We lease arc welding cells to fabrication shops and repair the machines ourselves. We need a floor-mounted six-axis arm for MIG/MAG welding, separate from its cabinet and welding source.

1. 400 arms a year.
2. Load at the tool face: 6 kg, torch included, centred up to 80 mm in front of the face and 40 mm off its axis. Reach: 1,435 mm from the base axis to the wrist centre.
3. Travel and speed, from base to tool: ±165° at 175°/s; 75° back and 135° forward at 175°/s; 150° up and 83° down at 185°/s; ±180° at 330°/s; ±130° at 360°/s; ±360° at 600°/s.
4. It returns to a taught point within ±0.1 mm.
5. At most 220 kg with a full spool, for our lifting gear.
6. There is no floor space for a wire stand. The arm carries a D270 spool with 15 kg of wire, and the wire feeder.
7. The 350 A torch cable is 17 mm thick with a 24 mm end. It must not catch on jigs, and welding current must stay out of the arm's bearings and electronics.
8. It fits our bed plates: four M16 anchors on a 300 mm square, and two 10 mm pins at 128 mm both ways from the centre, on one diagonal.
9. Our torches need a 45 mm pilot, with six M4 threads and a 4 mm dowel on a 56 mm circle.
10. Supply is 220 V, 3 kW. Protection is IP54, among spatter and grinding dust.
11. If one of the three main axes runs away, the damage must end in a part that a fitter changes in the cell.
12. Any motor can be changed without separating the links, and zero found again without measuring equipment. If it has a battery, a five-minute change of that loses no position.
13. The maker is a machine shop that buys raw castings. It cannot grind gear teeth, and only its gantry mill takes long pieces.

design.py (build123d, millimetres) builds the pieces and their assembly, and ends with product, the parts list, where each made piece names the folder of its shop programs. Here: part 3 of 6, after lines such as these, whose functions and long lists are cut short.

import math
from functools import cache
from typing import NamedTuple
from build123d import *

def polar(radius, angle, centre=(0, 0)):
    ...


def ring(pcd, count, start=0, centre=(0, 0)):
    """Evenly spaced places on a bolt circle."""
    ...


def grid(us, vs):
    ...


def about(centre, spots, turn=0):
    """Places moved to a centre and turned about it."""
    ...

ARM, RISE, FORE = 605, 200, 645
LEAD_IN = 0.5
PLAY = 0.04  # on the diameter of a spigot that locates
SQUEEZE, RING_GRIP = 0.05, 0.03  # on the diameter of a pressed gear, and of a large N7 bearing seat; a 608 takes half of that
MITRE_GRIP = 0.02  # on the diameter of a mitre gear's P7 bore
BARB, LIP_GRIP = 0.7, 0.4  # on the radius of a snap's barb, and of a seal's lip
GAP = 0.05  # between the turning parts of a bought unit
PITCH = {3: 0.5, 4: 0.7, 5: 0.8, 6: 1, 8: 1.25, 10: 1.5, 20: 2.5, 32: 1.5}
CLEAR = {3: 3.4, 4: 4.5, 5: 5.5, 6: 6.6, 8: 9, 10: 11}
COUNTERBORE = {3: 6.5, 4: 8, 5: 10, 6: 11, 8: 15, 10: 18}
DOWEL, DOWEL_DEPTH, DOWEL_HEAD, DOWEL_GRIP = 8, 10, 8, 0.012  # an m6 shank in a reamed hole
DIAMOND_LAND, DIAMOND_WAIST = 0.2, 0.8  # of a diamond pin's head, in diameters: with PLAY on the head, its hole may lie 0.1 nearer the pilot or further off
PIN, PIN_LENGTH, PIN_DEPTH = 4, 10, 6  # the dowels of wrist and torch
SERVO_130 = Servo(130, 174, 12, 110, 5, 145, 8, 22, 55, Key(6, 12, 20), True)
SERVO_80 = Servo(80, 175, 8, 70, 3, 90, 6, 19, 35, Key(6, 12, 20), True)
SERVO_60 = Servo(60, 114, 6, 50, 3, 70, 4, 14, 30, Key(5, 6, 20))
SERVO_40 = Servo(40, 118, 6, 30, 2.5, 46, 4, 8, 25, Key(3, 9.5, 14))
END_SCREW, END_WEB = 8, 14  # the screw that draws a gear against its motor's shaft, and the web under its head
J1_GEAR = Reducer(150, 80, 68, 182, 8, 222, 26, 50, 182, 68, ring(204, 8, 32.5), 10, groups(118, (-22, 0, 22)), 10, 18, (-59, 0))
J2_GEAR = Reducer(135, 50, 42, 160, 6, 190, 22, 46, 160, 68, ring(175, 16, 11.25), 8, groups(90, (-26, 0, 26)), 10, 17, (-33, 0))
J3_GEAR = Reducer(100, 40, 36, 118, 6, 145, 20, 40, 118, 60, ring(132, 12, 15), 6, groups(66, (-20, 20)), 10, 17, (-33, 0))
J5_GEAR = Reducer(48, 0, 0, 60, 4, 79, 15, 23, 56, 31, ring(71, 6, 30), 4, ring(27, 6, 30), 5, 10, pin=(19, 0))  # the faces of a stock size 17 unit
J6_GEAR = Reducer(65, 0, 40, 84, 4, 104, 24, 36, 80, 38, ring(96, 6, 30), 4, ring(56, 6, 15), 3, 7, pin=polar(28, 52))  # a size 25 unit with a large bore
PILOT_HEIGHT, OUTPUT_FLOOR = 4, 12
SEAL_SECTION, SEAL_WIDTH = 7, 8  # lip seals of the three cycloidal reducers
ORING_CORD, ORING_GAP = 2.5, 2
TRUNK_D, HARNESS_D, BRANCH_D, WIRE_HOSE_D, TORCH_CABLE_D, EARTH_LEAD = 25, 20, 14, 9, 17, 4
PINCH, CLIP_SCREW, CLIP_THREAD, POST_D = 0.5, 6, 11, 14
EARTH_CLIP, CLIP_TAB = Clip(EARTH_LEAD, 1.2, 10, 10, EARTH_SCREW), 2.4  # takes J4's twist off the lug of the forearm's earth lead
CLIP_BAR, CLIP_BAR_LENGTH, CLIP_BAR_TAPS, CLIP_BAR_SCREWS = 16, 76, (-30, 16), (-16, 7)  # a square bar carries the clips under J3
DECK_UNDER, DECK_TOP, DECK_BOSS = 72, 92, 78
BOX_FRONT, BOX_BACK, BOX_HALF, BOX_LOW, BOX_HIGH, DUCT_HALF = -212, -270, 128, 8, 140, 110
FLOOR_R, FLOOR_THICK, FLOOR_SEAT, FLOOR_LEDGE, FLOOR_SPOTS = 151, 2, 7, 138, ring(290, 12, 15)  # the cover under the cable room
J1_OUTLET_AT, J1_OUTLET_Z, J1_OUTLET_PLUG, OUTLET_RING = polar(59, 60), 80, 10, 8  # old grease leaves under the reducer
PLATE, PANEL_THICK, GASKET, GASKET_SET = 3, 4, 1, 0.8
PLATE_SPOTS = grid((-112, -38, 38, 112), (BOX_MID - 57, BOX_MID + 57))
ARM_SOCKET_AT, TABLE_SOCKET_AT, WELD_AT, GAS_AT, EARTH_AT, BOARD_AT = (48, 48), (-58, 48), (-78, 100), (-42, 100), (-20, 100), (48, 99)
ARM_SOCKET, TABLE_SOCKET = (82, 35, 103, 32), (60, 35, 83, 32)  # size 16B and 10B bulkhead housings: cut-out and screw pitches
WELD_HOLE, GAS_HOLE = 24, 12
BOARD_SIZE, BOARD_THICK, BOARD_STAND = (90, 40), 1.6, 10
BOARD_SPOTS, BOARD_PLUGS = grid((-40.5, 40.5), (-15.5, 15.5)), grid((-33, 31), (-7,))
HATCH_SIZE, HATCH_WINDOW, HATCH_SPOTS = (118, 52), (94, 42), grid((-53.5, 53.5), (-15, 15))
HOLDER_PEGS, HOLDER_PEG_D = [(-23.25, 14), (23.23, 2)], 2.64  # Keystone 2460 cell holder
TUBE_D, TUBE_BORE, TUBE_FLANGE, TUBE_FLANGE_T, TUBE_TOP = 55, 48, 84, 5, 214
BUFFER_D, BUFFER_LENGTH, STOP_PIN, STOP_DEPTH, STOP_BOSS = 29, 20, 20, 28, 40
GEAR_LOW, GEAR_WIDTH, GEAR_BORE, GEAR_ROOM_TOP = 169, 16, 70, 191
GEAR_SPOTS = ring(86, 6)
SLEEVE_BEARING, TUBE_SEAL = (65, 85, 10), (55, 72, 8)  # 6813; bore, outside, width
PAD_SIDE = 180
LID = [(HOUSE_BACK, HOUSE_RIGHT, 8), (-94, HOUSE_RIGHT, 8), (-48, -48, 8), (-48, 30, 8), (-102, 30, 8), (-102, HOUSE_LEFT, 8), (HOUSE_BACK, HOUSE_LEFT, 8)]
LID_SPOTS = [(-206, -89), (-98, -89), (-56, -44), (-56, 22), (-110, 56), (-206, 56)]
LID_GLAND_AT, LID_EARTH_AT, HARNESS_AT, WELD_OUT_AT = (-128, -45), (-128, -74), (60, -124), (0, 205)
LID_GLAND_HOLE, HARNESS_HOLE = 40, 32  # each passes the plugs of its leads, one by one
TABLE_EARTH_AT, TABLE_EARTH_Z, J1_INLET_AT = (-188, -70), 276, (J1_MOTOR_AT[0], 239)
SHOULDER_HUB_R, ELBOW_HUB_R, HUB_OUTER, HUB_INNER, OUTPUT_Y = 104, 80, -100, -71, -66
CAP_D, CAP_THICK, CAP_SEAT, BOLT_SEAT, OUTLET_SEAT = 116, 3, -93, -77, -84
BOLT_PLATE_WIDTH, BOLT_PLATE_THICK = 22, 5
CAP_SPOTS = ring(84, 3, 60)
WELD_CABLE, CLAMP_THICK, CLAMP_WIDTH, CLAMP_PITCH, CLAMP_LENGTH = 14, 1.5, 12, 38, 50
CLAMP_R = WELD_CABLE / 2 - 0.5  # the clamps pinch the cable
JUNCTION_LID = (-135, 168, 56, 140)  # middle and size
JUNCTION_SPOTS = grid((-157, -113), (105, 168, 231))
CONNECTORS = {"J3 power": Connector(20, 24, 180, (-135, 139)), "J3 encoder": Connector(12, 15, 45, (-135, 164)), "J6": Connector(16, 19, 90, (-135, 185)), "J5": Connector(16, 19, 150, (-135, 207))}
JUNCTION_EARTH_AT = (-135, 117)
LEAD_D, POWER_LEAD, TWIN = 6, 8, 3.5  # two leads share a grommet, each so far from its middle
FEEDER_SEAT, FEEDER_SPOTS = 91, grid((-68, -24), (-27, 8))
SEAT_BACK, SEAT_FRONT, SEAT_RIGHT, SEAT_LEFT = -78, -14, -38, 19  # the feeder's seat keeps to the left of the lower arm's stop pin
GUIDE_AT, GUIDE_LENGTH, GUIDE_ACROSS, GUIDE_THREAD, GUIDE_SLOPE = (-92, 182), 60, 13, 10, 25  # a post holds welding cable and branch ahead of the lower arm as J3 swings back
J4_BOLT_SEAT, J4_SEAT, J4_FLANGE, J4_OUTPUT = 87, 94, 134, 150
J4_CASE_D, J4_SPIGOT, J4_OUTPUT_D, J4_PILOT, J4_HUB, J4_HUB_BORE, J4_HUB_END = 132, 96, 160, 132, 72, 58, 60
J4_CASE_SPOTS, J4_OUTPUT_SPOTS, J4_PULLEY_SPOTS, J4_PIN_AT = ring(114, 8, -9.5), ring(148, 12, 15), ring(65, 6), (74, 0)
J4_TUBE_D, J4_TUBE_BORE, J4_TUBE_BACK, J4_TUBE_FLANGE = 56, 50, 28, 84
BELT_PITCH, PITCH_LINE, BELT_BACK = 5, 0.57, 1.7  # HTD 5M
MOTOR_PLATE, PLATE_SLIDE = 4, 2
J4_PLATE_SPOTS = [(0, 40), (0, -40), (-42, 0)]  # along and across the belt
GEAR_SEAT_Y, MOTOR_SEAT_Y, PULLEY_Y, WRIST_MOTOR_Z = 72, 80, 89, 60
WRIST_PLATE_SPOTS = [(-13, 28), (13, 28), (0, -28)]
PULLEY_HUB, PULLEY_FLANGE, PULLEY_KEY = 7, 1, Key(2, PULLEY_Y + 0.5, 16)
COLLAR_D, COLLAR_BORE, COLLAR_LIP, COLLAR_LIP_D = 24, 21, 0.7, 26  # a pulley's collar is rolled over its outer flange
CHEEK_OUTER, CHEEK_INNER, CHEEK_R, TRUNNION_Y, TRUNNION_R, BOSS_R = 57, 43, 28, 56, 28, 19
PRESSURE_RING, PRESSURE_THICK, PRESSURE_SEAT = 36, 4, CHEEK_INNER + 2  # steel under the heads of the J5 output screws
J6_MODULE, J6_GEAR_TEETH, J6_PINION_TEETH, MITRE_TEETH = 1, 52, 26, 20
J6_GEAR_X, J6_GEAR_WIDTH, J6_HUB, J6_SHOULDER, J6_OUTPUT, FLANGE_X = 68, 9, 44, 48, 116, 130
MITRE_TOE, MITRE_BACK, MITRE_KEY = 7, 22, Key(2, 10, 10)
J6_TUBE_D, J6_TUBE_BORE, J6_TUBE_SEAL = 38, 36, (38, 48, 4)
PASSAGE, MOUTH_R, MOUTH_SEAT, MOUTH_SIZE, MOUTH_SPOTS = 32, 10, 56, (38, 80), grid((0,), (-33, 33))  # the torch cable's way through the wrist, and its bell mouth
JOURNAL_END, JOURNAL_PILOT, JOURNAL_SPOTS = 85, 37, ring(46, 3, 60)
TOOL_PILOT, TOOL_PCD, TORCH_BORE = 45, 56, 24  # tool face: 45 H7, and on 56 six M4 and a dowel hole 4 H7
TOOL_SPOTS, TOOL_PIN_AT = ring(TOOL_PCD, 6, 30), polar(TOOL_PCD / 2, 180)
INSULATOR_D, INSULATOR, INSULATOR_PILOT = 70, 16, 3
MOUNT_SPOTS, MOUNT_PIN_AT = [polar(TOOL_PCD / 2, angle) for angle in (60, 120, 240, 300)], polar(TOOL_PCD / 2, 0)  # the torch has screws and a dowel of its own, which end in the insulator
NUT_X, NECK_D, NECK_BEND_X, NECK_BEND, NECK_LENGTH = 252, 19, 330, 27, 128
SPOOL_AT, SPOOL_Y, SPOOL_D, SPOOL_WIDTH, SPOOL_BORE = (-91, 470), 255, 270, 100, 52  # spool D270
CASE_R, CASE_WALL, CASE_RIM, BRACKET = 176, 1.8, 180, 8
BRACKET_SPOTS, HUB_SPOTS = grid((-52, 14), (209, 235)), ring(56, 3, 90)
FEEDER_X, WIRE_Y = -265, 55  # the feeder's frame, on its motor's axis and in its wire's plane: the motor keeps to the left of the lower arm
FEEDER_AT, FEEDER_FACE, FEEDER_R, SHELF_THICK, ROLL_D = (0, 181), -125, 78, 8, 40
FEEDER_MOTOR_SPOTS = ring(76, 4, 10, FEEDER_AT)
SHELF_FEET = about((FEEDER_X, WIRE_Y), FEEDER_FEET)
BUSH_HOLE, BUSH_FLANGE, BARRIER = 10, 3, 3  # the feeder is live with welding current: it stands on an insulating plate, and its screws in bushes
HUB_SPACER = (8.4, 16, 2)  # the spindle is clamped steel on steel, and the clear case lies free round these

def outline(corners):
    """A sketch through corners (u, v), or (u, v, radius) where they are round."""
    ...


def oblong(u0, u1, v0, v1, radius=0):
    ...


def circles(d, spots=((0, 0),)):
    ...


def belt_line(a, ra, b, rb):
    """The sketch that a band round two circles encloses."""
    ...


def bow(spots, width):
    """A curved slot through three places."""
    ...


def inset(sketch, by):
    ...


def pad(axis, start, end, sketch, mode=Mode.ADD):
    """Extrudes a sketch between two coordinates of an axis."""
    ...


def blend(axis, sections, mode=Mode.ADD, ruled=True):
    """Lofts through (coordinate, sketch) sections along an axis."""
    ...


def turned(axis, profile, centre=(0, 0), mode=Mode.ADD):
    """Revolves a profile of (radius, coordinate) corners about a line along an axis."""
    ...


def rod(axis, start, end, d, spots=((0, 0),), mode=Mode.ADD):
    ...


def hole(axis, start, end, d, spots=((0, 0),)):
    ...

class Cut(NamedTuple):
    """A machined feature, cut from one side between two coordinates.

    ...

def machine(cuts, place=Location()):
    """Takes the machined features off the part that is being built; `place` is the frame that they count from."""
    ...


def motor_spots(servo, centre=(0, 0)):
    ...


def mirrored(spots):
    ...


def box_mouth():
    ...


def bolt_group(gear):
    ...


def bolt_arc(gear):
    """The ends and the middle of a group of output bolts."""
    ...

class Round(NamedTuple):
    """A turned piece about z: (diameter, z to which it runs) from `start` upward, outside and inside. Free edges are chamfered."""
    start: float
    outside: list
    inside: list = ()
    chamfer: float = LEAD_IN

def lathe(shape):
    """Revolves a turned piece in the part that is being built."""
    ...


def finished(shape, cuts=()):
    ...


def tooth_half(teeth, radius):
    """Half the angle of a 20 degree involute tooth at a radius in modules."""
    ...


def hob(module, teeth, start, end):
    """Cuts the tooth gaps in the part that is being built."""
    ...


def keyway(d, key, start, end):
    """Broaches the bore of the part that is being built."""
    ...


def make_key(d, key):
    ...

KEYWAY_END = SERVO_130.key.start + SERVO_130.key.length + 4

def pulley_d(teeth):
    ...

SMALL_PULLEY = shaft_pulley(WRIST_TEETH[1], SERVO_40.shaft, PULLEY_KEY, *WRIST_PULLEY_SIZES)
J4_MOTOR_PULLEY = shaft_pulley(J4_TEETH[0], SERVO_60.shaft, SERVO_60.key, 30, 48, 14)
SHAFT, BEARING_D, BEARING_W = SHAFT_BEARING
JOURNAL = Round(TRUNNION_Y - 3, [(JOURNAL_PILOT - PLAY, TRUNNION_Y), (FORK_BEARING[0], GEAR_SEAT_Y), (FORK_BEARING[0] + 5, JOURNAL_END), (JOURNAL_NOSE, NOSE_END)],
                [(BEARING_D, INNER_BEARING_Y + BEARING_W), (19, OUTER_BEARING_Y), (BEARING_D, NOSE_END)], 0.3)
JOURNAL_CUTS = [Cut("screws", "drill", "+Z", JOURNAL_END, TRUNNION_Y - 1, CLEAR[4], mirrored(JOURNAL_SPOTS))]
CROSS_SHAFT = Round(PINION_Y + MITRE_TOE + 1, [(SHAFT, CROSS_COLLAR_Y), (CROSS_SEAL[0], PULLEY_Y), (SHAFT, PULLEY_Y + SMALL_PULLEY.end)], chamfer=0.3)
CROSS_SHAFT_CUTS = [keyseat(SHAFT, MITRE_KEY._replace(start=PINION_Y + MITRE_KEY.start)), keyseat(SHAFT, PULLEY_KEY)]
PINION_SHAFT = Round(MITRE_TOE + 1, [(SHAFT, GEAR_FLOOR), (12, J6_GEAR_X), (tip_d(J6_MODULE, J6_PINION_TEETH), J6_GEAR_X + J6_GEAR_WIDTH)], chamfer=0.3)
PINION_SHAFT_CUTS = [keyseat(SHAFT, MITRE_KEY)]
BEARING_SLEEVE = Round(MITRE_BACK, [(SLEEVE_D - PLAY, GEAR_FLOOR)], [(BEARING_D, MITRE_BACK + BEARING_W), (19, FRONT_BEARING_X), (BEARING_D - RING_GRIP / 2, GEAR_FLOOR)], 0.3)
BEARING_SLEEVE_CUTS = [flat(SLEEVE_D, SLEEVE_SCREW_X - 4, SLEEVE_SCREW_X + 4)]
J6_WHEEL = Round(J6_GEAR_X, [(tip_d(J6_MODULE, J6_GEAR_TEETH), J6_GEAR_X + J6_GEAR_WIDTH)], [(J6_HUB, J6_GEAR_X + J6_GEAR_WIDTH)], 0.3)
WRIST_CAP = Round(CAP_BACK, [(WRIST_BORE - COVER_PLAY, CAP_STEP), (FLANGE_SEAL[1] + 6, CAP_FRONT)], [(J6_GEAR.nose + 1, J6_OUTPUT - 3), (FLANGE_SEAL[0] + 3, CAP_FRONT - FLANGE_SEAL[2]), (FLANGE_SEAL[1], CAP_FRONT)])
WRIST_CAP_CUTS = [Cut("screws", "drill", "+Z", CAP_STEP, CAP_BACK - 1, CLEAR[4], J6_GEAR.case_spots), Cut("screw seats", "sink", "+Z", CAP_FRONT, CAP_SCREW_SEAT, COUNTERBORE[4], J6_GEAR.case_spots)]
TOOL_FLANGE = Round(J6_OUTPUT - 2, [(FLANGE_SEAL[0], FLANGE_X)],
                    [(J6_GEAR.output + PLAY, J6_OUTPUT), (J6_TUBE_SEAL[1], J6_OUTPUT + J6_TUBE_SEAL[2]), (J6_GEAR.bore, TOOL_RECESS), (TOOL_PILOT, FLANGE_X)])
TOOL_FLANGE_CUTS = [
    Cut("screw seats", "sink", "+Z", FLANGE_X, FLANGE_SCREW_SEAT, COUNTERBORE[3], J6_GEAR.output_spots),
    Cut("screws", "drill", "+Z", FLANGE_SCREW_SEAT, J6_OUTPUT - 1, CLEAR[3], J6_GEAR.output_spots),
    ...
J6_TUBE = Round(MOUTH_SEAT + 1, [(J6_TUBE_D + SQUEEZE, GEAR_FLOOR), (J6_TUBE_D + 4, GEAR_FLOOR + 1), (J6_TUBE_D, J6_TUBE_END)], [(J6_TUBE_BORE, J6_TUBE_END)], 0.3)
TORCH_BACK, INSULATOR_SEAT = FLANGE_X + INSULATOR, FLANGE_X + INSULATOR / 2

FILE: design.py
TORCH_INSULATOR = Round(FLANGE_X - INSULATOR_PILOT, [(TOOL_PILOT - PLAY, FLANGE_X), (INSULATOR_D, TORCH_BACK), (TOOL_PILOT - PLAY, TORCH_BACK + INSULATOR_PILOT)], [(PASSAGE + 2, TORCH_BACK + INSULATOR_PILOT)])
TORCH_INSULATOR_CUTS = [
    Cut("screw seats", "sink", "+Z", TORCH_BACK, INSULATOR_SEAT, COUNTERBORE[4], TOOL_SPOTS),
    Cut("screws", "drill", "+Z", INSULATOR_SEAT, FLANGE_X - 1, CLEAR[4], TOOL_SPOTS),
    Cut("flange's dowel", "ream", "-Z", FLANGE_X, FLANGE_X + PIN_DEPTH, PIN, [TOOL_PIN_AT]),
    Cut("torch screws", "tap", "+Z", TORCH_BACK, TORCH_BACK - 11.5, 4, MOUNT_SPOTS),
    Cut("torch's dowel", "ream", "+Z", TORCH_BACK, TORCH_BACK - PIN_DEPTH, PIN, [MOUNT_PIN_AT]),
]


def make_journal():
    return finished(JOURNAL, JOURNAL_CUTS)


def make_cross_shaft():
    return finished(CROSS_SHAFT, CROSS_SHAFT_CUTS)


def make_pinion_shaft():
    with BuildPart() as shaft:
        lathe(PINION_SHAFT)
        machine(PINION_SHAFT_CUTS)
        hob(J6_MODULE, J6_PINION_TEETH, J6_GEAR_X, J6_GEAR_X + J6_GEAR_WIDTH)
    return shaft.part


def make_bearing_sleeve():
    return finished(BEARING_SLEEVE, BEARING_SLEEVE_CUTS)


def make_j6_gear():
    with BuildPart() as gear:
        lathe(J6_WHEEL)
        hob(J6_MODULE, J6_GEAR_TEETH, J6_GEAR_X, J6_GEAR_X + J6_GEAR_WIDTH)
    return gear.part


def make_wrist_cap():
    return finished(WRIST_CAP, WRIST_CAP_CUTS)


def make_tool_flange():
    return finished(TOOL_FLANGE, TOOL_FLANGE_CUTS)


def make_j6_tube():
    return finished(J6_TUBE)


def make_torch_insulator():
    return finished(TORCH_INSULATOR, TORCH_INSULATOR_CUTS)


# ================================================================ sheet pieces, each lying on z = 0
def pierced(shape, *openings):
    with BuildSketch(mode=Mode.PRIVATE) as blank:
        add(shape)
        add(list(openings), mode=Mode.SUBTRACT)
    return blank.sketch


def slots(spots):
    with BuildSketch(mode=Mode.PRIVATE) as sketch:
        with Locations(*spots):
            SlotCenterToCenter(2 * PLATE_SLIDE, CLEAR[4])
    return sketch.sketch


def plate(blank, thickness, cuts=()):
    with BuildPart() as piece:
        extrude(blank, thickness)
        if cuts:
            machine(cuts)
    return piece.part


def through_taps(name, thickness, size, spots):
    return Cut(name, "tap", "+Z", thickness, -2 * PITCH[size], size, spots)


def socket_spots(socket, centre=(0, 0)):
    return about(centre, grid((-socket[2] / 2, socket[2] / 2), (-socket[3] / 2, socket[3] / 2)))


SOCKETS = [(ARM_SOCKET, ARM_SOCKET_AT), (TABLE_SOCKET, TABLE_SOCKET_AT)]
SOCKET_SPOTS = [spot for socket, at in SOCKETS for spot in socket_spots(socket, at)]
STANDOFF_D = 4.2
CONNECTOR_PLATE_CUTS = [through_taps("socket and hatch screws", PANEL_THICK, 4, SOCKET_SPOTS + about(BOARD_AT, HATCH_SPOTS))]
HATCH_CUTS = [Cut("standoffs", "drill", "+Z", PLATE, -1, STANDOFF_D, BOARD_SPOTS)]


def centred(size, radius=0, centre=(0, 0)):
    return oblong(centre[0] - size[0] / 2, centre[0] + size[0] / 2, centre[1] - size[1] / 2, centre[1] + size[1] / 2, radius)


def plate_rim():
    return oblong(-BOX_HALF + 2, BOX_HALF - 2, BOX_LOW + 2, BOX_HIGH - 2, 14)


def connector_blank():
    windows = [centred(size, 2, centre) for size, centre in [*SOCKETS, (HATCH_WINDOW, BOARD_AT)]]
    return pierced(plate_rim(), *windows, circles(CLEAR[5], PLATE_SPOTS), circles(WELD_HOLE + 0.4, [WELD_AT]), circles(GAS_HOLE + 0.4, [GAS_AT]), circles(CLEAR[6], [EARTH_AT]))


def make_connector_plate():
    return plate(connector_blank(), PANEL_THICK, CONNECTOR_PLATE_CUTS)

def gasket_blank():
    return pierced(plate_rim(), box_mouth(), circles(CLEAR[5], PLATE_SPOTS))


def make_plate_gasket():
    return plate(gasket_blank(), GASKET)


def hatch_blank():
    return pierced(centred(HATCH_SIZE, 5), circles(CLEAR[4], HATCH_SPOTS))


def make_battery_hatch():
    return plate(hatch_blank(), PLATE, HATCH_CUTS)


def hatch_gasket_blank():
    return pierced(hatch_blank(), centred(HATCH_WINDOW, 2))


def make_hatch_gasket():
    return plate(hatch_gasket_blank(), GASKET)


def floor_blank():
    return pierced(circles(2 * FLOOR_R), circles(CLEAR[5], FLOOR_SPOTS))


def make_bottom_cover():
    return plate(floor_blank(), FLOOR_THICK)


def floor_gasket_blank():
    return pierced(floor_blank(), circles(2 * FLOOR_LEDGE))


def make_bottom_gasket():
    return plate(floor_gasket_blank(), GASKET)


def lid_blank():
    return pierced(outline(LID), circles(CLEAR[5], LID_SPOTS), circles(LID_GLAND_HOLE, [LID_GLAND_AT]), circles(CLEAR[6], [LID_EARTH_AT]))


def make_turntable_lid():
    return plate(lid_blank(), PLATE)


SUNK_HEAD = {3: 6.72, 4: 8.96}  # ISO 10642
HUB_CAP_CUTS = [Cut("screws", "drill", "+Z", CAP_THICK, -1, CLEAR[4], CAP_SPOTS), Cut("countersinks", "cone", "+Z", CAP_THICK, CAP_THICK - SUNK_HEAD[4] / 2, SUNK_HEAD[4], CAP_SPOTS)]


def make_hub_cap():
    return plate(circles(CAP_D), CAP_THICK, HUB_CAP_CUTS)


def junction_blank():
    sockets = [circles(socket.thread + 0.4, [socket.at]) for socket in CONNECTORS.values()]
    return pierced(centred(JUNCTION_LID[2:], 4, JUNCTION_LID), circles(CLEAR[4], JUNCTION_SPOTS), *sockets, circles(CLEAR[6], [JUNCTION_EARTH_AT]))


def make_junction_lid():
    return plate(junction_blank(), PLATE)


J4_PLATE_CUTS = [through_taps("motor screws", MOTOR_PLATE, SERVO_60.screw, motor_spots(SERVO_60))]
WRIST_PLATE_CUTS = [through_taps("motor screws", MOTOR_PLATE, SERVO_40.screw, motor_spots(SERVO_40))]


def j4_plate_blank():
    return pierced(belt_line((0, 0), 46.5, (-34, 0), 17), slots(J4_PLATE_SPOTS), circles(SERVO_60.spigot + 0.3))


def make_j4_motor_plate():
    return plate(j4_plate_blank(), MOTOR_PLATE, J4_PLATE_CUTS)


def wrist_plate_blank():
    return pierced(oblong(-25, 25, -35, 35, 12), slots(WRIST_PLATE_SPOTS), circles(SERVO_40.spigot + 0.3))


def make_wrist_motor_plate():
    return plate(wrist_plate_blank(), MOTOR_PLATE, WRIST_PLATE_CUTS)


PRESSURE_RING_CUTS = [Cut("screws", "drill", "+Z", PRESSURE_THICK, -1, CLEAR[5], J5_GEAR.output_spots)]


def pressure_ring_blank():
    return pierced(circles(PRESSURE_RING), circles(14))


def make_pressure_ring():
    return plate(pressure_ring_blank(), PRESSURE_THICK, PRESSURE_RING_CUTS)


def pressure_plate_blank(gear):
    return pierced(bow(bolt_arc(gear), BOLT_PLATE_WIDTH), circles(CLEAR[gear.output_screw], bolt_group(gear)))


def make_j2_pressure_plate():
    return plate(pressure_plate_blank(J2_GEAR), BOLT_PLATE_THICK)


def make_j3_pressure_plate():
    return plate(pressure_plate_blank(J3_GEAR), BOLT_PLATE_THICK)


def pulley_flange_blank(wheel):
    return pierced(circles(wheel.flange), circles(COLLAR_D + 0.1))


def make_wrist_pulley_flange():
    return plate(pulley_flange_blank(SMALL_PULLEY), PULLEY_FLANGE)


def make_j4_pulley_flange():
    return plate(pulley_flange_blank(J4_MOTOR_PULLEY), PULLEY_FLANGE)


def spool_bracket_blank():
    head = about(SPOOL_AT, [(55, 50, 40), (-55, 50, 40), (-55, -60, 60)])
    return pierced(outline([(-74, 196, 6), (36, 196, 6), (36, 262, 60), *head, (-74, 262, 60)]), circles(CLEAR[8], BRACKET_SPOTS + about(SPOOL_AT, HUB_SPOTS)), circles(16, [J1_INLET_AT]))


def make_spool_bracket():
    return plate(spool_bracket_blank(), BRACKET)


SHELF_BACK, SHELF_RIGHT, SHELF_LEFT = FEEDER_X - 68, WIRE_Y - 98, WIRE_Y + 22
BARRIER_SIZE, BARRIER_AT = (128, 90), (FEEDER_X, WIRE_Y - 62)  # it stands 9 mm over the shelf's edge, under the motor's rim
BARRIER_CUTS = [Cut("bushes", "drill", "+Z", BARRIER, -1, BUSH_HOLE, SHELF_FEET)]
SHELF_CUTS = [Cut("screws", "drill", "+Z", SHELF_THICK, -1, CLEAR[6], FEEDER_SPOTS), Cut("bushes", "drill", "+Z", SHELF_THICK, -1, BUSH_HOLE, SHELF_FEET)]


def shelf_blank():
    return outline([(SHELF_BACK, SHELF_RIGHT, 4), (SEAT_FRONT, SHELF_RIGHT, 6), (SEAT_FRONT, SEAT_LEFT + 12, 10), (FEEDER_X + 64, SHELF_LEFT, 30), (SHELF_BACK, SHELF_LEFT, 4)])


def make_feeder_shelf():
    return plate(shelf_blank(), SHELF_THICK, SHELF_CUTS)


def make_insulating_plate():
    return plate(centred(BARRIER_SIZE, 0, BARRIER_AT), BARRIER, BARRIER_CUTS)


def make_cable_clamp():
    t, r, end = CLAMP_THICK, CLAMP_R, CLAMP_LENGTH / 2
    with BuildPart() as clamp:
        with BuildSketch(mode=Mode.PRIVATE) as section:
            for s in (1, -1):
                add(outline([(s * r, r), (s * r, 0, 2 * t), (s * end, 0), (s * end, t), (s * (r + t), t, t), (s * (r + t), r)]))
            add(pierced(circles(2 * (r + t), [(0, r)]), circles(2 * r, [(0, r)]), oblong(-end, end, -end, r)))
        pad("Y", -CLAMP_WIDTH / 2, CLAMP_WIDTH / 2, section.sketch)
        hole("Z", 0, t, CLEAR[5], grid((-CLAMP_PITCH / 2, CLAMP_PITCH / 2), (0,)))
    return clamp.part


def make_battery_board():
    return plate(pierced(centred(BOARD_SIZE), circles(3.2, BOARD_SPOTS), circles(HOLDER_PEG_D, HOLDER_PEGS)), BOARD_THICK)


# ================================================================ cable guides
MOUTH_SCREW_SEAT = MOUTH_SEAT - 4
CLIP_BAR_CUTS = [Cut("screws", "drill", "+Z", CLIP_BAR, -1, CLEAR[CLIP_SCREW], grid(CLIP_BAR_SCREWS, (0,))),
                 Cut("clip screws", "tap", "-Y", -CLIP_BAR / 2, CLIP_BAR / 2 + 2 * PITCH[CLIP_SCREW], CLIP_SCREW, grid(CLIP_BAR_TAPS, (CLIP_BAR / 2,)))]


def make_clip_bar():
    return plate(centred((CLIP_BAR_LENGTH, CLIP_BAR)), CLIP_BAR, CLIP_BAR_CUTS)


def make_j6_cable_sleeve():
    """Lines the wrist's guard tube. J5 bends the torch cable over its bell mouth, and the cable's 24 mm end passes through."""
    r, outside, lip, end, rim = PASSAGE / 2, J6_TUBE_BORE / 2 - 0.2, MOUTH_SEAT - MOUTH_R, TORCH_INSULATOR.start - 1, MOUTH_SIZE[1]
    with BuildPart() as sleeve:
        turned("Z", [(r, lip, MOUTH_R), (rim, lip), (rim, MOUTH_SEAT), (outside, MOUTH_SEAT), (outside, end), (r, end, 0.8)])
        pad("Z", lip, end, centred(MOUTH_SIZE, 12), Mode.INTERSECT)
        hole("Z", lip, MOUTH_SEAT, CLEAR[4], MOUTH_SPOTS)
        hole("Z", lip, MOUTH_SCREW_SEAT, COUNTERBORE[4], MOUTH_SPOTS)
    return sleeve.part


# ================================================================ spool cover: two shells from one tool, drawn from the rim
CASE_BACK = PAD_SIDE + BRACKET
CASE_DEPTH, CASE_DRAFT, CASE_CORNER = SPOOL_Y - CASE_BACK, 4, 18
OUTLET_ANGLE, OUTLET_SLANT, OUTLET_DEPTH, OUTLET_HOLE = 167, 38, 28, 14  # the wire leaves along its tangent to the full spool
CASE_CUTS = [Cut("hub spacers", "drill", "+Z", CASE_DEPTH + 1, CASE_DEPTH - 4, HUB_SPACER[1] + 0.3, HUB_SPOTS)]
SPOOL_LID_CUTS = [Cut("spindle", "drill", "+Z", CASE_DEPTH + 1, CASE_DEPTH - 4, CLEAR[10])]


def shell_line(less):
    """The shell's outer face from the axis to its rim, or with `less` its inner face."""
    lean, top, low = math.tan(math.radians(CASE_DRAFT)), CASE_DEPTH - less, CASE_WALL - less
    return [(0, top), (CASE_R - less - lean * top, top, CASE_CORNER - less), (CASE_R - less - lean * low, low, 3 + less / 2), (CASE_RIM, low)]


def outlet_place():
    """On the outside of the shell's side wall, z pointing out."""
    radius = CASE_R - OUTLET_DEPTH * math.tan(math.radians(CASE_DRAFT))
    return Rot(0, 0, OUTLET_ANGLE) * Pos(radius, 0, OUTLET_DEPTH) * Rot(0, 90 - CASE_DRAFT, 0)


def make_spool_case():
    with BuildPart() as case:
        turned("Z", shell_line(0) + shell_line(CASE_WALL)[::-1])
        machine(CASE_CUTS)
        with Locations(outlet_place()):
            Cylinder(OUTLET_HOLE / 2, 10, mode=Mode.SUBTRACT)
    return case.part


def make_spool_lid():
    with BuildPart() as lid:
        turned("Z", shell_line(0) + shell_line(CASE_WALL)[::-1])
        machine(SPOOL_LID_CUTS)
    return lid.part


# ================================================================ bought: fasteners and small parts
SOCKET_HEAD = {3: (5.5, 2.5), 4: (7, 3), 5: (8.5, 4), 6: (10, 5), 8: (13, 6), 10: (16, 8)}  # head and key
BUTTON_HEAD = {3: (5.7, 1.65, 2), 4: (7.6, 2.2, 2.5), 5: (9.5, 2.75, 3), 6: (10.5, 3.3, 4)}


def hexagon(across):
    return outline(ring(across / math.cos(math.pi / 6), 6))


def screw_size(standard):
    return tuple(int(n) for n in standard.split(" M")[1].split("x"))


@cache
def make_screw(standard):
    kind, (d, length) = standard.split()[0], screw_size(standard)
    r, tip = d / 2, min(0.12 * d, 0.6)
    if kind == "ISO4762":
        head, key = SOCKET_HEAD[d]
        top, crown = d, [(r, 0), (head / 2, 0), (head / 2, 0.9 * d), (0.45 * head, d)]
    elif kind == "ISO7380":
        head, top, key = BUTTON_HEAD[d]
        crown = [(r, 0), (head / 2, 0), (head / 2, 0.15 * top), (0.45 * head, 0.4 * top), (0.22 * head, top)]
    elif kind == "ISO10642":
        top, key, crown = 0, BUTTON_HEAD[d][2], [(r, r - SUNK_HEAD[d] / 2), (SUNK_HEAD[d] / 2, 0)]
    else:
        top, key, crown = 0, d / 2, [(r, 0)]
    with BuildPart() as screw:
        turned("Z", [(0, -length), (r - tip, -length), (r, tip - length), *crown, (0, top)])
        pad("Z", top, top - 0.45 * d, hexagon(key), Mode.SUBTRACT)
    return screw.part


@cache
def make_nut(d, across, height):
    with BuildPart() as nut:
        pad("Z", 0, height, hexagon(across))
        hole("Z", 0, height, d)
    return nut.part


@cache
def make_ring(bore, outside, height):
    return plate(pierced(circles(outside), circles(bore)), height)


def diamond_pin(d, shank, head):
    """Its round shank is pressed in below z = 0. Its head is relieved to two lands on y, so that beside a pilot it only sets the angle."""
    land, waist = DIAMOND_LAND * d / 2, DIAMOND_WAIST * d / 2
    with BuildPart() as pin:
        lathe(Round(-shank, [(d + DOWEL_GRIP, 0), (d - PLAY, head)], chamfer=d / 10))
        for s in (1, -1):
            pad("Z", 0, head, outline([(s * land, d / 2), (s * waist, 0), (s * land, -d / 2), (s * d, -d / 2), (s * d, d / 2)]), Mode.SUBTRACT)
    return pin.part


def make_dowel():
    return diamond_pin(DOWEL, DOWEL_DEPTH, DOWEL_HEAD)


def make_small_dowel():
    return diamond_pin(PIN, PIN_LENGTH / 2, PIN_LENGTH / 2)


@cache
def make_bearing_ring(size, outer):
    bore, outside, width = size
    race = bore + 0.32 * (outside - bore)
    return make_ring(race + 2 * GAP, outside, width) if outer else make_ring(bore, race, width)


@cache
def make_lip_seal(size):
    bore, outside, width = size
    r, big = bore / 2, outside / 2 + 0.1
    with BuildPart() as seal:
        turned("Z", [(big, 0), (big, width), (r + 0.6, width), (r - LIP_GRIP, 0.3 * width), (r + 0.5, 0.1 * width), (r + 1.8, 0.1 * width), (r + 1.8, width - 1.5), (big - 1.5, width - 1.5), (big - 1.5, 0)])
    return seal.part


def output_seal(gear):
    return (gear.output, gear.output + 2 * SEAL_SECTION, SEAL_WIDTH)


def oring_bore(gear):
    return gear.spigot - 4


@cache
def make_oring(bore):
    with BuildPart() as oring:
        Torus((bore + ORING_CORD) / 2, ORING_CORD / 2)
    return oring.part


def spigot_oring(spigot):
    """The bore of the O-ring that lies between a spigot's end and the floor of its seat."""
    return round(spigot - 2 * ORING_CORD)


STOP_COLLAR, STOP_SHANK = 2, 16


def make_stop_pin():
    with BuildPart() as pin:
        lathe(Round(-STOP_DEPTH, [(STOP_PIN, 0), (BUFFER_D, STOP_COLLAR), (STOP_SHANK, BUFFER_LENGTH)]))
        pad("Z", BUFFER_LENGTH, BUFFER_LENGTH - 6, hexagon(8), Mode.SUBTRACT)
    return pin.part


def make_buffer():
    with BuildPart() as buffer:
        turned("Z", [(STOP_SHANK / 2 + GAP, STOP_COLLAR), (BUFFER_D / 2, STOP_COLLAR), (BUFFER_D / 2, BUFFER_LENGTH, 2), (STOP_SHANK / 2 + GAP, BUFFER_LENGTH)])
    return buffer.part


def barbed(hole_d, wall):
    """The (radius, z) corners of a shank that is pushed through a wall and catches behind it."""
    r = hole_d / 2
    return [(r - 0.5, -wall - 3), (r + BARB, -wall), (r, -wall), (r, 0)]


@cache
def make_grommet(hole_d, wall, cable_d, twin=False):
    with BuildPart() as grommet:
        turned("Z", [(0, -wall - 3), *barbed(hole_d, wall), (hole_d / 2 + 2.5, 0), (hole_d / 2 + 2.5, 3, 1.5), (0, 3)])
        hole("Z", -wall - 3, 3, cable_d, grid((-TWIN, TWIN) if twin else (0,), (0,)))
    return grommet.part


HOOD_FACE, HOOD_HEIGHT = 18, 21
TABLE_LEADS = [(9, -5.5, 5.5), (7, -5.5, 14.5), (9, 5.5, 13.5), (7, 5.5, 4.5)]  # diameter and place in the hood: power and encoder of J1, and of J2


def make_lead_hood():
    """A split angled grommet that grips the four leads of J1 and J2."""
    r, wall = LID_GLAND_HOLE / 2, PLATE + 0.1
    with BuildPart() as hood:
        turned("Z", [(0, -wall - 3), *barbed(LID_GLAND_HOLE, wall), (r + 2.5, 0), (r + 2.5, HOOD_HEIGHT, 4), (0, HOOD_HEIGHT)])
        pad("Z", 1, HOOD_HEIGHT, oblong(-r, r, HOOD_FACE, r + 3), Mode.SUBTRACT)
        pad("Z", -wall - 3, HOOD_HEIGHT - 2, circles(2 * r - 3) & oblong(-r, r, -r, HOOD_FACE - 4), Mode.SUBTRACT)
        for d, x, z in TABLE_LEADS:
            hole("Y", 0, HOOD_FACE, d, [(x, z)])
    return hood.part


WIRE_WAY, HOSE_SEAT = Pos(0, 0, -2.5) * Rot(-OUTLET_SLANT, 0, 0), 16


def make_outlet_bush():
    wall = CASE_WALL + 0.3
    with BuildPart() as bush:
        add(rod("Z", 3, HOSE_SEAT + 12, 13, mode=Mode.PRIVATE).moved(WIRE_WAY))
        split(bisect_by=Plane.XY.offset(1))
        turned("Z", [(0, -wall - 3), *barbed(OUTLET_HOLE, wall), (11, 0), (11, 3, 1), (0, 3)])
        add(turned("Z", [(0, -12), (1.5, -12), (1.5, HOSE_SEAT), (WIRE_HOSE_D / 2, HOSE_SEAT), (WIRE_HOSE_D / 2, HOSE_SEAT + 13), (0, HOSE_SEAT + 13)], mode=Mode.PRIVATE).moved(WIRE_WAY), mode=Mode.SUBTRACT)
    return bush.part


def make_tube_liner(bore, length):
    """Drawn from the mouth that its rounded flange lies on; its barb catches the tube's other end."""
    r = bore / 2
    with BuildPart() as liner:
        turned("Z", [(r - 1, -length - 3), (r - 0.3, -length - 3), (r + BARB - 0.1, -length), (r - 0.1, -length), (r - 0.1, 0), (r + 2, 0), (r + 2, 1.5), (r - 1, 1.5, 1.2)])
    return liner.part


def make_insulating_bush():
    return finished(Round(-SHELF_THICK - BARRIER + 0.5, [(BUSH_HOLE - 0.2, 0), (18, BUSH_FLANGE)], [(CLEAR[6], BUSH_FLANGE)], 0.3))


def make_clip(clip):
    half = clip.width / 2
    with BuildPart() as piece:
        pad("X", -half, half, oblong(-clip.reach, 0, 0, CLIP_TAB))
        rod("Z", 0, CLIP_TAB, clip.width)
        rod("X", -half, half, clip.bore + 2 * clip.wall, [clip.eye])
        hole("X", -half, half, clip.bore, [clip.eye])
        hole("Z", 0, CLIP_TAB, CLEAR[clip.screw])
    return piece.part


def make_guide_post():
    with BuildPart() as post:
        pad("Z", 0, GUIDE_LENGTH, hexagon(GUIDE_ACROSS))
        rod("Z", -GUIDE_THREAD, 0, CLIP_SCREW)
        hole("Z", GUIDE_LENGTH - GUIDE_THREAD, GUIDE_LENGTH, CLIP_SCREW)
    return post.part


GLAND_TAIL, GLAND_HEIGHT, GLAND_ACROSS = 8, 10, 36


def make_harness_gland():
    """Its cap draws a rubber insert onto the trunk."""
    with BuildPart() as gland:
        lathe(Round(-GLAND_TAIL, [(HARNESS_HOLE, 0), (GLAND_ACROSS - 1, GLAND_HEIGHT)], [(TRUNK_D + 2, 0), (TRUNK_D - PINCH, GLAND_HEIGHT)], 1))
        pad("Z", 2, GLAND_HEIGHT - 3, hexagon(GLAND_ACROSS) - circles(HARNESS_HOLE))
    return gland.part


def make_end_cap():
    return finished(Round(0, [(JOURNAL_PILOT + 0.7, 7)], [(0, 1.5), (JOURNAL_PILOT - 2.6, 7)], 0.3))


def make_belt(centres, teeth, width):
    """A toothed belt from the motor's pulley at the origin to the joint's on +x; its teeth aren't drawn."""
    loop = lambda more: belt_line((0, 0), pulley_d(teeth[0]) / 2 + more, (centres, 0), pulley_d(teeth[1]) / 2 + more)
    return plate(pierced(loop(BELT_BACK), loop(0)), width)


MITRE_HUB = 14


@cache
def make_mitre_gear():
    """Module 1, drawn from the apex of its cone."""
    cone, spur = MITRE_TEETH / math.sqrt(2), MITRE_TEETH * math.sqrt(2)
    flank = [(math.tan(math.pi / 4 + math.atan(rise / cone)), tooth_half(spur, spur / 2 + rise) * math.sqrt(2) - 0.2) for rise in (-1.25, -0.5, 0.25, 1)]
    corners = [(slope, 360 * k / MITRE_TEETH + side * half) for k in range(MITRE_TEETH) for side in (-1, 1) for slope, half in flank[::-side]]
    heel = MITRE_TEETH / 2
    with BuildPart() as gear:
        blend("Z", [(z, outline([polar(z * slope, angle) for slope, angle in corners])) for z in (MITRE_TOE - 1, heel + 2)])
        turned("Z", [(0, MITRE_TOE + 0.8), (MITRE_TOE - 0.4, MITRE_TOE + 0.8), (MITRE_TOE + 1.7, MITRE_TOE - 1.3), (heel + 1.5, heel - 1.5), (heel - 1.5, heel + 1.5), (0, heel + 1.5)], mode=Mode.INTERSECT)
        turned("Z", [(0, heel), (MITRE_HUB / 2, heel), (MITRE_HUB / 2, MITRE_BACK - 1), (6, MITRE_BACK), (0, MITRE_BACK)])
        hole("Z", 0, MITRE_BACK, SHAFT - MITRE_GRIP)
        keyway(SHAFT, MITRE_KEY, 0, MITRE_BACK)
    return gear.part


# ================================================================ bought: servo motors, flange face on z = 0, shaft on +z
STATOR, BRAKE, ENCODER, BODY_END = (0.16, 0.56), (0.63, 0.80), (0.87, 0.97), 0.86  # as parts of the length
SEAMS, SEAM = (0.14, 0.6), 1


def screw_heads(face, up, size, spots):
    """The socket heads of the screws that close a bought unit, on a face across z."""
    head, key = SOCKET_HEAD[size]
    rod("Z", face, face + up * size, head, spots)
    with BuildSketch(mode=Mode.PRIVATE) as sockets:
        with Locations(*spots):
            RegularPolygon(key / 2, 6, major_radius=False)
    pad("Z", face + up * size, face + up * size / 2, sockets.sketch, Mode.SUBTRACT)


def behind(servo, part):
    return -servo.length * part


def motor_plugs(servo):
    """Where the leads leave their plugs, toward +y: power and encoder, or one lead for both on the small motors."""
    if servo.frame >= SERVO_80.frame:
        return [(0, servo.frame / 2 + (18 if servo is SERVO_130 else 5), behind(servo, part)) for part in (0.44, 0.79)]
    return [(-0.34 * servo.frame - 3, 6, behind(servo, 0.92))]


@cache
def make_servo_case(servo):
    half, end, cap = servo.frame / 2, behind(servo, BODY_END), (0.44 if servo is SERVO_130 else 0.34) * servo.frame
    notch = servo.pcd / 2 / math.sqrt(2) - SOCKET_HEAD[servo.screw][0] / 2 - 1
    corner = [(half, notch, 1), (notch, notch, half / 10), (notch, half, 1)]
    body = outline([c for turn in range(0, 360, 90) for c in about((0, 0), corner, turn)])
    with BuildPart() as case:
        pad("Z", 0, -servo.flange, oblong(-half, half, -half, half, half / 8))
        rod("Z", 0, servo.spigot_height, servo.spigot - PLAY)
        pad("Z", -servo.flange, end, body)
        for part in SEAMS:  # where the end shields meet the stator's housing
            pad("Z", behind(servo, part), behind(servo, part) - SEAM, pierced(circles(2 * servo.frame), inset(body, SEAM / 2)), Mode.SUBTRACT)
        if servo is SERVO_130:
            screw_heads(end, -1, 5, grid((6 - half, half - 6), (-half / 2, half / 2)))
        if servo is SERVO_80:
            pad("Z", end, -servo.length, oblong(-cap - 1, cap + 1, -cap - 1, cap + 1, 4))
        else:
            turned("Z", [(0, end), (cap, end), (cap - 1, -servo.length, half / 10), (0, -servo.length)])
        for (x, y, z), wide in zip(motor_plugs(servo), (11, 8)):
            if servo.frame >= SERVO_130.frame:
                rod("Y", half - 1, y, 24, [(x, z)])
            elif servo.frame >= SERVO_80.frame:
                pad("Y", half - 1, y, oblong(-wide, wide, z - 13, z + 13, 3))
            else:
                pad("Y", -y, y, oblong(x - 3, x + 6, z - 4, z + 4, 1))
        hole("Z", 0, -servo.flange, CLEAR[servo.screw], motor_spots(servo))
        hole("Z", servo.spigot_height, behind(servo, ENCODER[1]), servo.shaft + 2 * GAP)
        for (start, stop), d in ((STATOR, 0.76), (BRAKE, 0.7), (ENCODER, 0.54)):
            hole("Z", behind(servo, start), behind(servo, stop), d * servo.frame)
    return case.part


@cache
def make_servo_insert(servo, span, outside, bore):
    """The stator, brake or encoder in its room in the case."""
    with BuildPart() as insert:
        rod("Z", behind(servo, span[0]), behind(servo, span[1]), outside * servo.frame)
        hole("Z", 0, -servo.length, max(bore * servo.frame, servo.shaft) + 1)
    return insert.part


@cache
def make_servo_rotor(servo):
    r = servo.shaft / 2
    with BuildPart() as rotor:
        turned("Z", [(0, behind(servo, ENCODER[1]) + 1), (r, behind(servo, ENCODER[1]) + 1), (r, servo.shaft_length - LEAD_IN), (r - LEAD_IN, servo.shaft_length), (0, servo.shaft_length)])
        rod("Z", behind(servo, STATOR[0]) - GAP, behind(servo, STATOR[1]) + GAP, 0.44 * servo.frame)
        add(make_key(servo.shaft, servo.key))
        if servo.end_screw:
            hole("Z", servo.shaft_length, servo.shaft_length - 19, END_SCREW)
    return rotor.part


# ================================================================ bought: reducers, output face on z = 0, body below
def race(gear):
    """The output's main bearing: its diameter, and from where to where it runs."""
    return gear.output + 8 if gear.dowel else min(gear.output + 4, gear.spigot - 4), -gear.nose_from - (SEAL_WIDTH + 2 if gear.dowel else 3), -gear.length + 5


def oring_z(gear):
    return -gear.flange_to - 5


@cache
def make_reducer_case(gear_number):
    gear = GEARS[gear_number]
    d, front, back = race(gear)
    throat = gear.output - 10 if gear.dowel else (J6_SHOULDER if gear.bore else SHAFT) + 2 * GAP
    with BuildPart() as case:
        lathe(Round(-gear.length, [(gear.spigot - PLAY, -gear.flange_to), (gear.flange, -gear.flange_from), (gear.nose - PLAY, -gear.nose_from)],
                    [(throat, back - GAP), (d + 2 * GAP, front + GAP), (gear.output + 1, -gear.nose_from)], 0.3))
        hole("Z", -gear.flange_from, -gear.flange_to, CLEAR[gear.case_screw], mirrored(gear.case_spots) if gear is J1_GEAR else gear.case_spots)
        if gear.dowel:
            hole("Z", -gear.nose_from, -gear.nose_from - SEAL_WIDTH, output_seal(gear)[1])
            pad("Z", oring_z(gear) - 1.7, oring_z(gear) + 1.7, pierced(circles(gear.flange), circles(oring_bore(gear))), Mode.SUBTRACT)
    return case.part


def wave_generator(gear):
    """Its diameter, and from where to where it runs."""
    return race(gear)[0] - 8, -gear.thread - 4, -gear.length + 5


@cache
def make_reducer_output(gear_number):
    gear = GEARS[gear_number]
    d, front, back = race(gear)
    with BuildPart() as output:
        turned("Z", [(0, 0), (gear.output / 2 - PLAY / 2, 0), (gear.output / 2 - PLAY / 2, front), (d / 2, front), (d / 2, back), (0, back)])
        hole("Z", 0, -gear.thread, gear.output_screw, gear.output_spots)
        if gear.dowel:
            hole("Z", 0, -PILOT_HEIGHT - 2, gear.pilot)
            hole("Z", 0, -DOWEL_DEPTH, DOWEL, [gear.dowel])
            hole("Z", -PILOT_HEIGHT - 2 if gear is J1_GEAR else -OUTPUT_FLOOR, back, gear.bore)
            hole("Z", 0, back, *((6, mirrored([J1_OUTLET_AT])) if gear is J1_GEAR else (20,)))  # the way out for old grease
        else:
            hole("Z", 0, -PIN_DEPTH, PIN, [gear.pin])
            across, start, _ = wave_generator(gear)
            hole("Z", start + GAP, back, across + 2 * GAP)
            if gear.bore:
                hole("Z", 0, back, gear.bore)
    return output.part


def make_input_gear(gear, servo, motor_y):
    """The input gear of a cycloidal reducer, keyed and screwed to the motor's shaft, drawn from the motor's face."""
    far = motor_y - OUTPUT_Y - OUTPUT_FLOOR - 2
    with BuildPart() as pinion:
        lathe(Round(8, [(gear.bore - 2 * GAP, far)], [(servo.shaft, servo.shaft_length), (CLEAR[END_SCREW], servo.shaft_length + END_WEB), (COUNTERBORE[END_SCREW], far)]))
        keyway(servo.shaft, servo.key, 8, KEYWAY_END)
    return pinion.part


def make_j1_sleeve():
    """The hollow input of the J1 reducer, drawn from the robot's floor."""
    bearing = GEAR_ROOM_TOP + SLEEVE_BEARING[2]
    with BuildPart() as sleeve:
        lathe(Round(DECK_TOP + PILOT_HEIGHT + 4, [(J1_GEAR.bore - 2 * GAP, DECK_TOP - race(J1_GEAR)[2] + GAP), (100, GEAR_LOW), (GEAR_BORE - PLAY, GEAR_ROOM_TOP), (SLEEVE_BEARING[0], bearing)], [(TUBE_D + 2, bearing)]))
        hole("Z", GEAR_LOW, GEAR_LOW - 11, 6, GEAR_SPOTS)
    return sleeve.part


def make_j5_generator():
    across, start, end = wave_generator(J5_GEAR)
    shoulder = CHEEK_OUTER - PULLEY_Y
    with BuildPart() as generator:
        rod("Z", start, end, across)
        rod("Z", end, shoulder - SMALL_PULLEY.end, SHAFT)
        add(make_key(SHAFT, PULLEY_KEY._replace(start=CHEEK_OUTER - PULLEY_KEY.start - PULLEY_KEY.length)))
    return generator.part


def make_j6_generator():
    across, start, end = wave_generator(J6_GEAR)
    with BuildPart() as generator:
        rod("Z", start, end, across)
        rod("Z", end, J6_GEAR_X + J6_GEAR_WIDTH - J6_OUTPUT, J6_SHOULDER)
        rod("Z", end, J6_GEAR_X - J6_OUTPUT, J6_HUB + SQUEEZE)
        hole("Z", 0, -J6_OUTPUT, J6_GEAR.bore)
    return generator.part


# The J4 strain-wave unit is drawn on the forearm's x. Its large flange is its output.
def make_j4_case():
    with BuildPart() as case:
        lathe(Round(J4_SEAT - 5, [(J4_SPIGOT - PLAY, J4_SEAT), (J4_CASE_D, J4_FLANGE - 1), (116, J4_FLANGE + 3), (124, J4_FLANGE + 10)], [(J4_HUB + 2 * GAP, J4_SEAT + 16), (100 + 2 * GAP, J4_FLANGE + 10)], 0.3))
        hole("Z", J4_SEAT, J4_SEAT + 15, 6, J4_CASE_SPOTS)
    return case.part


def make_j4_output():
    with BuildPart() as output:
        lathe(Round(J4_FLANGE, [(J4_OUTPUT_D, J4_OUTPUT), (J4_PILOT - PLAY, J4_OUTPUT + PILOT_HEIGHT)],
                    [(116 + 2 * GAP, J4_FLANGE + 3 - GAP), (124 + 2 * GAP, J4_FLANGE + 10 + GAP), (J4_TUBE_FLANGE + 2, J4_OUTPUT + PILOT_HEIGHT)], 0.3))
        hole("Z", J4_FLANGE, J4_OUTPUT, CLEAR[5], J4_OUTPUT_SPOTS)
        hole("Z", J4_OUTPUT, J4_OUTPUT - PIN_DEPTH, PIN, [J4_PIN_AT])
    return output.part


def make_j4_generator():
    with BuildPart() as generator:
        lathe(Round(J4_HUB_END, [(J4_HUB, J4_SEAT + 16 + GAP), (100, J4_FLANGE + 10)], [(J4_HUB_BORE, J4_FLANGE + 10)], 0.3))
        hole("Z", J4_HUB_END, J4_HUB_END + 8, 3, J4_PULLEY_SPOTS)
    return generator.part


GEARS = {1: J1_GEAR, 2: J2_GEAR, 3: J3_GEAR, 5: J5_GEAR, 6: J6_GEAR}

# ================================================================ bought: connectors, z out of the panel
SOCKET_FLANGE, SOCKET_TAIL = 4, 18


def make_socket(socket):
    wide, high, pitch, _ = socket
    with BuildPart() as housing:
        pad("Z", 0, SOCKET_FLANGE, oblong(-pitch / 2 - 5.5, pitch / 2 + 5.5, -high / 2 - 4, high / 2 + 4, 4))
        pad("Z", SOCKET_FLANGE, 28, oblong(-wide / 2 - 5, wide / 2 + 5, -high / 2 - 3, high / 2 + 3, 4))
        pad("Z", 0, -SOCKET_TAIL, oblong(-wide / 2 + 1, wide / 2 - 1, -high / 2 + 1, high / 2 - 1, 2))
        pad("Z", 28, 16, oblong(-wide / 2, wide / 2, -high / 2, high / 2, 2), Mode.SUBTRACT)
        rod("Z", 16, 25, 3, grid([wide * k / 8 for k in range(-3, 4)], (-8, 8)))
        hole("Z", 0, SOCKET_FLANGE, CLEAR[4], socket_spots(socket))
    return housing.part

@cache
def make_bulkhead(thread, head, height, tail, bore):
    """A round panel connector or coupling that a nut draws against its panel."""
    with BuildPart() as fitting:
        turned("Z", [(0, -tail), (thread / 2, -tail), (thread / 2, 0), (head / 2, 0), (head / 2, height, 1.5), (bore / 2, height), (bore / 2, 2), (0, 2)] if bore else
               [(0, -tail), (thread / 2, -tail), (thread / 2, 0), (head / 2, 0), (head / 2, height, 1.5), (0, height)])
    return fitting.part


LEAD_SOCKET_HEIGHT, LEAD_SOCKET_TAIL, LEAD_PLUG_END = 10, 12, 34


def coding(connector, width):
    """The two keys on the wall of a socket, or their grooves in the plug."""
    return circles(width, [polar(connector.thread / 2 - 1, angle) for angle in (0, connector.code)])


def make_lead_socket(name):
    d = CONNECTORS[name].thread
    with BuildPart() as socket:
        add(make_bulkhead(d, d + 4, LEAD_SOCKET_HEIGHT, LEAD_SOCKET_TAIL, d - 2))
        pad("Z", 2, LEAD_SOCKET_HEIGHT - 1, coding(CONNECTORS[name], 1.6))
    return socket.part


def make_lead_plug(name):
    d = CONNECTORS[name].thread
    with BuildPart() as piece:
        lathe(Round(2, [(d - 2 - 2 * GAP, LEAD_SOCKET_HEIGHT), (d + 2, LEAD_SOCKET_HEIGHT + 10), (d - 3, LEAD_PLUG_END)]))
        pad("Z", 2, LEAD_SOCKET_HEIGHT, coding(CONNECTORS[name], 2), Mode.SUBTRACT)
    return piece.part


SPOUT_Z, SPOUT_SLOPE, SPOUT_LENGTH, FITTING, FITTING_TAIL = 14, 15, 20, 25, 16  # the spout lies flat enough to clear the lower arm when the elbow is right down


def spout_place():
    """On the elbow's connector, with z along the harness that it takes."""
    return Pos(0, 0, SPOUT_Z) * Rot(0, SPOUT_SLOPE - 90, 0)


def make_elbow_connector():
    """An angled conduit fitting: the harness's leads run through it into the junction box."""
    with BuildPart() as fitting:
        add(make_bulkhead(FITTING, FITTING + 4, SPOUT_Z - 4, FITTING_TAIL, 0))
        for d, mode in ((FITTING, Mode.ADD), (HARNESS_D - 2, Mode.SUBTRACT)):
            with Locations((0, 0, SPOUT_Z)):
                Sphere(d / 2 + 0.5, mode=mode)
            add(rod("Z", 0, SPOUT_LENGTH, d, mode=Mode.PRIVATE).moved(spout_place()), mode=mode)
        hole("Z", -FITTING_TAIL, SPOUT_Z, HARNESS_D - 2)
    return fitting.part


# ================================================================ bought: torch, drawn along the wrist's x as z, with y on top
TORCH_SCREW_SEAT, TORCH_CABLE_SEAT, NUT_THREAD, NUT_LENGTH, NOZZLE = TORCH_BACK + 10, TORCH_BACK + 22, 28, 18, 60
NECK_R = 60


def make_torch_mount():
    """The collision sensor that holds the torch. A swivel in it takes the cable."""
    square = lambda half, r: oblong(-half, half, -half, half, r)
    with BuildPart() as mount:
        rod("Z", TORCH_BACK, 151, INSULATOR_D)
        blend("Z", [(148, square(33, 24)), (154, square(37, 22)), (190, square(37, 22)), (216, square(29, 17))])
        blend("Z", [(z, oblong(-half, half, 14, top, 8)) for z, half, top in ((153, 16, 36), (159, 17, 43), (210, 12, 37), (215, 10, 33))])
        for s in (1, -1):
            blend("Z", [(z, circles(d, [(s * r, 0)])) for z, d, r in ((154, 20, 25), (162, 24, 29), (208, 18, 27), (215, 13, 25))])
        screw_heads(215, 1, 4, [polar(27, angle) for angle in (0, 90, 180)])
        turned("Z", [(0, 216), (18, 216), (18, 224), (21, 224, 1), (21, 230, 1), (17, 230), (17, 236), (20, 236, 1), (20, 242, 1), (NUT_THREAD / 2, 242), (NUT_THREAD / 2, NUT_X + 11), (0, NUT_X + 11)])
        hole("Z", TORCH_BACK, TORCH_BACK + INSULATOR_PILOT + 0.5, TOOL_PILOT)
        hole("Z", TORCH_BACK, TORCH_BACK + PIN_DEPTH, PIN, [MOUNT_PIN_AT])
        hole("Z", TORCH_BACK, TORCH_CABLE_SEAT, TORCH_BORE)
        hole("Z", TORCH_BACK, NUT_X, 5)
        hole("Z", 240, NUT_X + 11, NECK_D)
        hole("Z", TORCH_BACK, TORCH_SCREW_SEAT, CLEAR[4], MOUNT_SPOTS)
        hole("Z", TORCH_SCREW_SEAT, 246, COUNTERBORE[4], MOUNT_SPOTS)
    return mount.part


def make_union_nut():
    with BuildPart() as nut:
        pad("Z", NUT_X, NUT_X + NUT_LENGTH, hexagon(36))
        turned("Z", [(0, NUT_X), (18, NUT_X), (22, NUT_X + 2), (22, NUT_X + NUT_LENGTH - 2), (18, NUT_X + NUT_LENGTH), (0, NUT_X + NUT_LENGTH)], mode=Mode.INTERSECT)
        hole("Z", NUT_X, NUT_X + 14, NUT_THREAD)
        hole("Z", NUT_X, NUT_X + NUT_LENGTH, NECK_D + 0.4)
        add(rod("X", 15.5, 19, 4, [(0, NUT_X + NUT_LENGTH / 2)], Mode.PRIVATE).rotate(Axis.Z, 210), mode=Mode.SUBTRACT)  # for a pin spanner
    return nut.part


def nozzle_place():
    """Where the neck's sheath ends, z toward the work."""
    return Pos(0, 0, NECK_BEND_X) * Rot(NECK_BEND, 0, 0) * Pos(0, 0, NECK_LENGTH - NOZZLE)


def make_torch_neck():
    with BuildPart() as neck:
        with BuildLine() as path:
            FilletPolyline((0, 0, 240), (0, 0, NECK_BEND_X), nozzle_place().position, radius=NECK_R)
        with BuildSketch(Plane.XY.offset(240)):
            Circle(NECK_D / 2)
            Circle(2.5, mode=Mode.SUBTRACT)
        sweep(path=path.line)
        add(make_ring(NECK_D - 2, 25, 3).moved(Pos(0, 0, NUT_X + 11)))
        add(make_ring(5, 16, 10).moved(nozzle_place()))
        add(make_ring(5, 10, 24).moved(nozzle_place() * Pos(0, 0, 10)))
        add(rod("Z", 25, 34, 6, mode=Mode.PRIVATE).moved(nozzle_place()), mode=Mode.SUBTRACT)
        add(rod("X", -6, 6, 2, [(0, 17)], Mode.PRIVATE).moved(nozzle_place()), mode=Mode.SUBTRACT)  # gas ports of the diffuser
    return neck.part


def make_gas_nozzle():
    with BuildPart() as nozzle:
        turned("Z", [(8, 0), (10, 0), (10, NOZZLE - 1), (9.5, NOZZLE), (8, NOZZLE)])
    return nozzle.part


def make_contact_tip():
    with BuildPart() as tip:
        turned("Z", [(0.7, 26), (3, 26), (3, 34), (4, 34), (4, 52), (2, NOZZLE - 2), (0.7, NOZZLE - 2)])
    return tip.part


# ================================================================ bought: wire feeder, at its height in the elbow's frame
SHELF_TOP, GEARBOX_Y, FEED_PLATE_Y = FEEDER_SEAT + SHELF_THICK, -92, (-22, -10)
FEEDER_FOOT = SHELF_TOP + BARRIER
ROLL_AT, PRESSURE_AT = (FEEDER_AT[0], RISE - ROLL_D / 2 - 0.5), (FEEDER_AT[0], RISE + 15.5)
INLET_X, OUTLET_X, POWER_LUG, VALVE_AT, FEEDER_PLUG = -72, 76, (67, -36, RISE), (60, 160), (68, -56, 140)


def make_feeder_motor():
    y = FEEDER_FACE
    with BuildPart() as motor:
        turned("Y", [(0, y - 9), (6, y - 9, 2), (7, y - 4), (17, y - 4, 2), (19, y), (FEEDER_R, y, 3), (FEEDER_R, y + 16, 2), (FEEDER_R - 8, y + 16), (FEEDER_R - 8, y + 21),
                     (FEEDER_R - 3, y + 21, 1), (FEEDER_R - 3, GEARBOX_Y, 1), (0, GEARBOX_Y)], FEEDER_AT)
        ears = ring(2 * FEEDER_R - 12, 4, 45, FEEDER_AT)
        rod("Y", y + 22, GEARBOX_Y - 1, 16, ears)
        rod("Y", GEARBOX_Y - 1, GEARBOX_Y + 5, 9, ears)  # heads of the screws that close the motor
        hole("Y", y, GEARBOX_Y, CLEAR[5], FEEDER_MOTOR_SPOTS)
    return motor.part
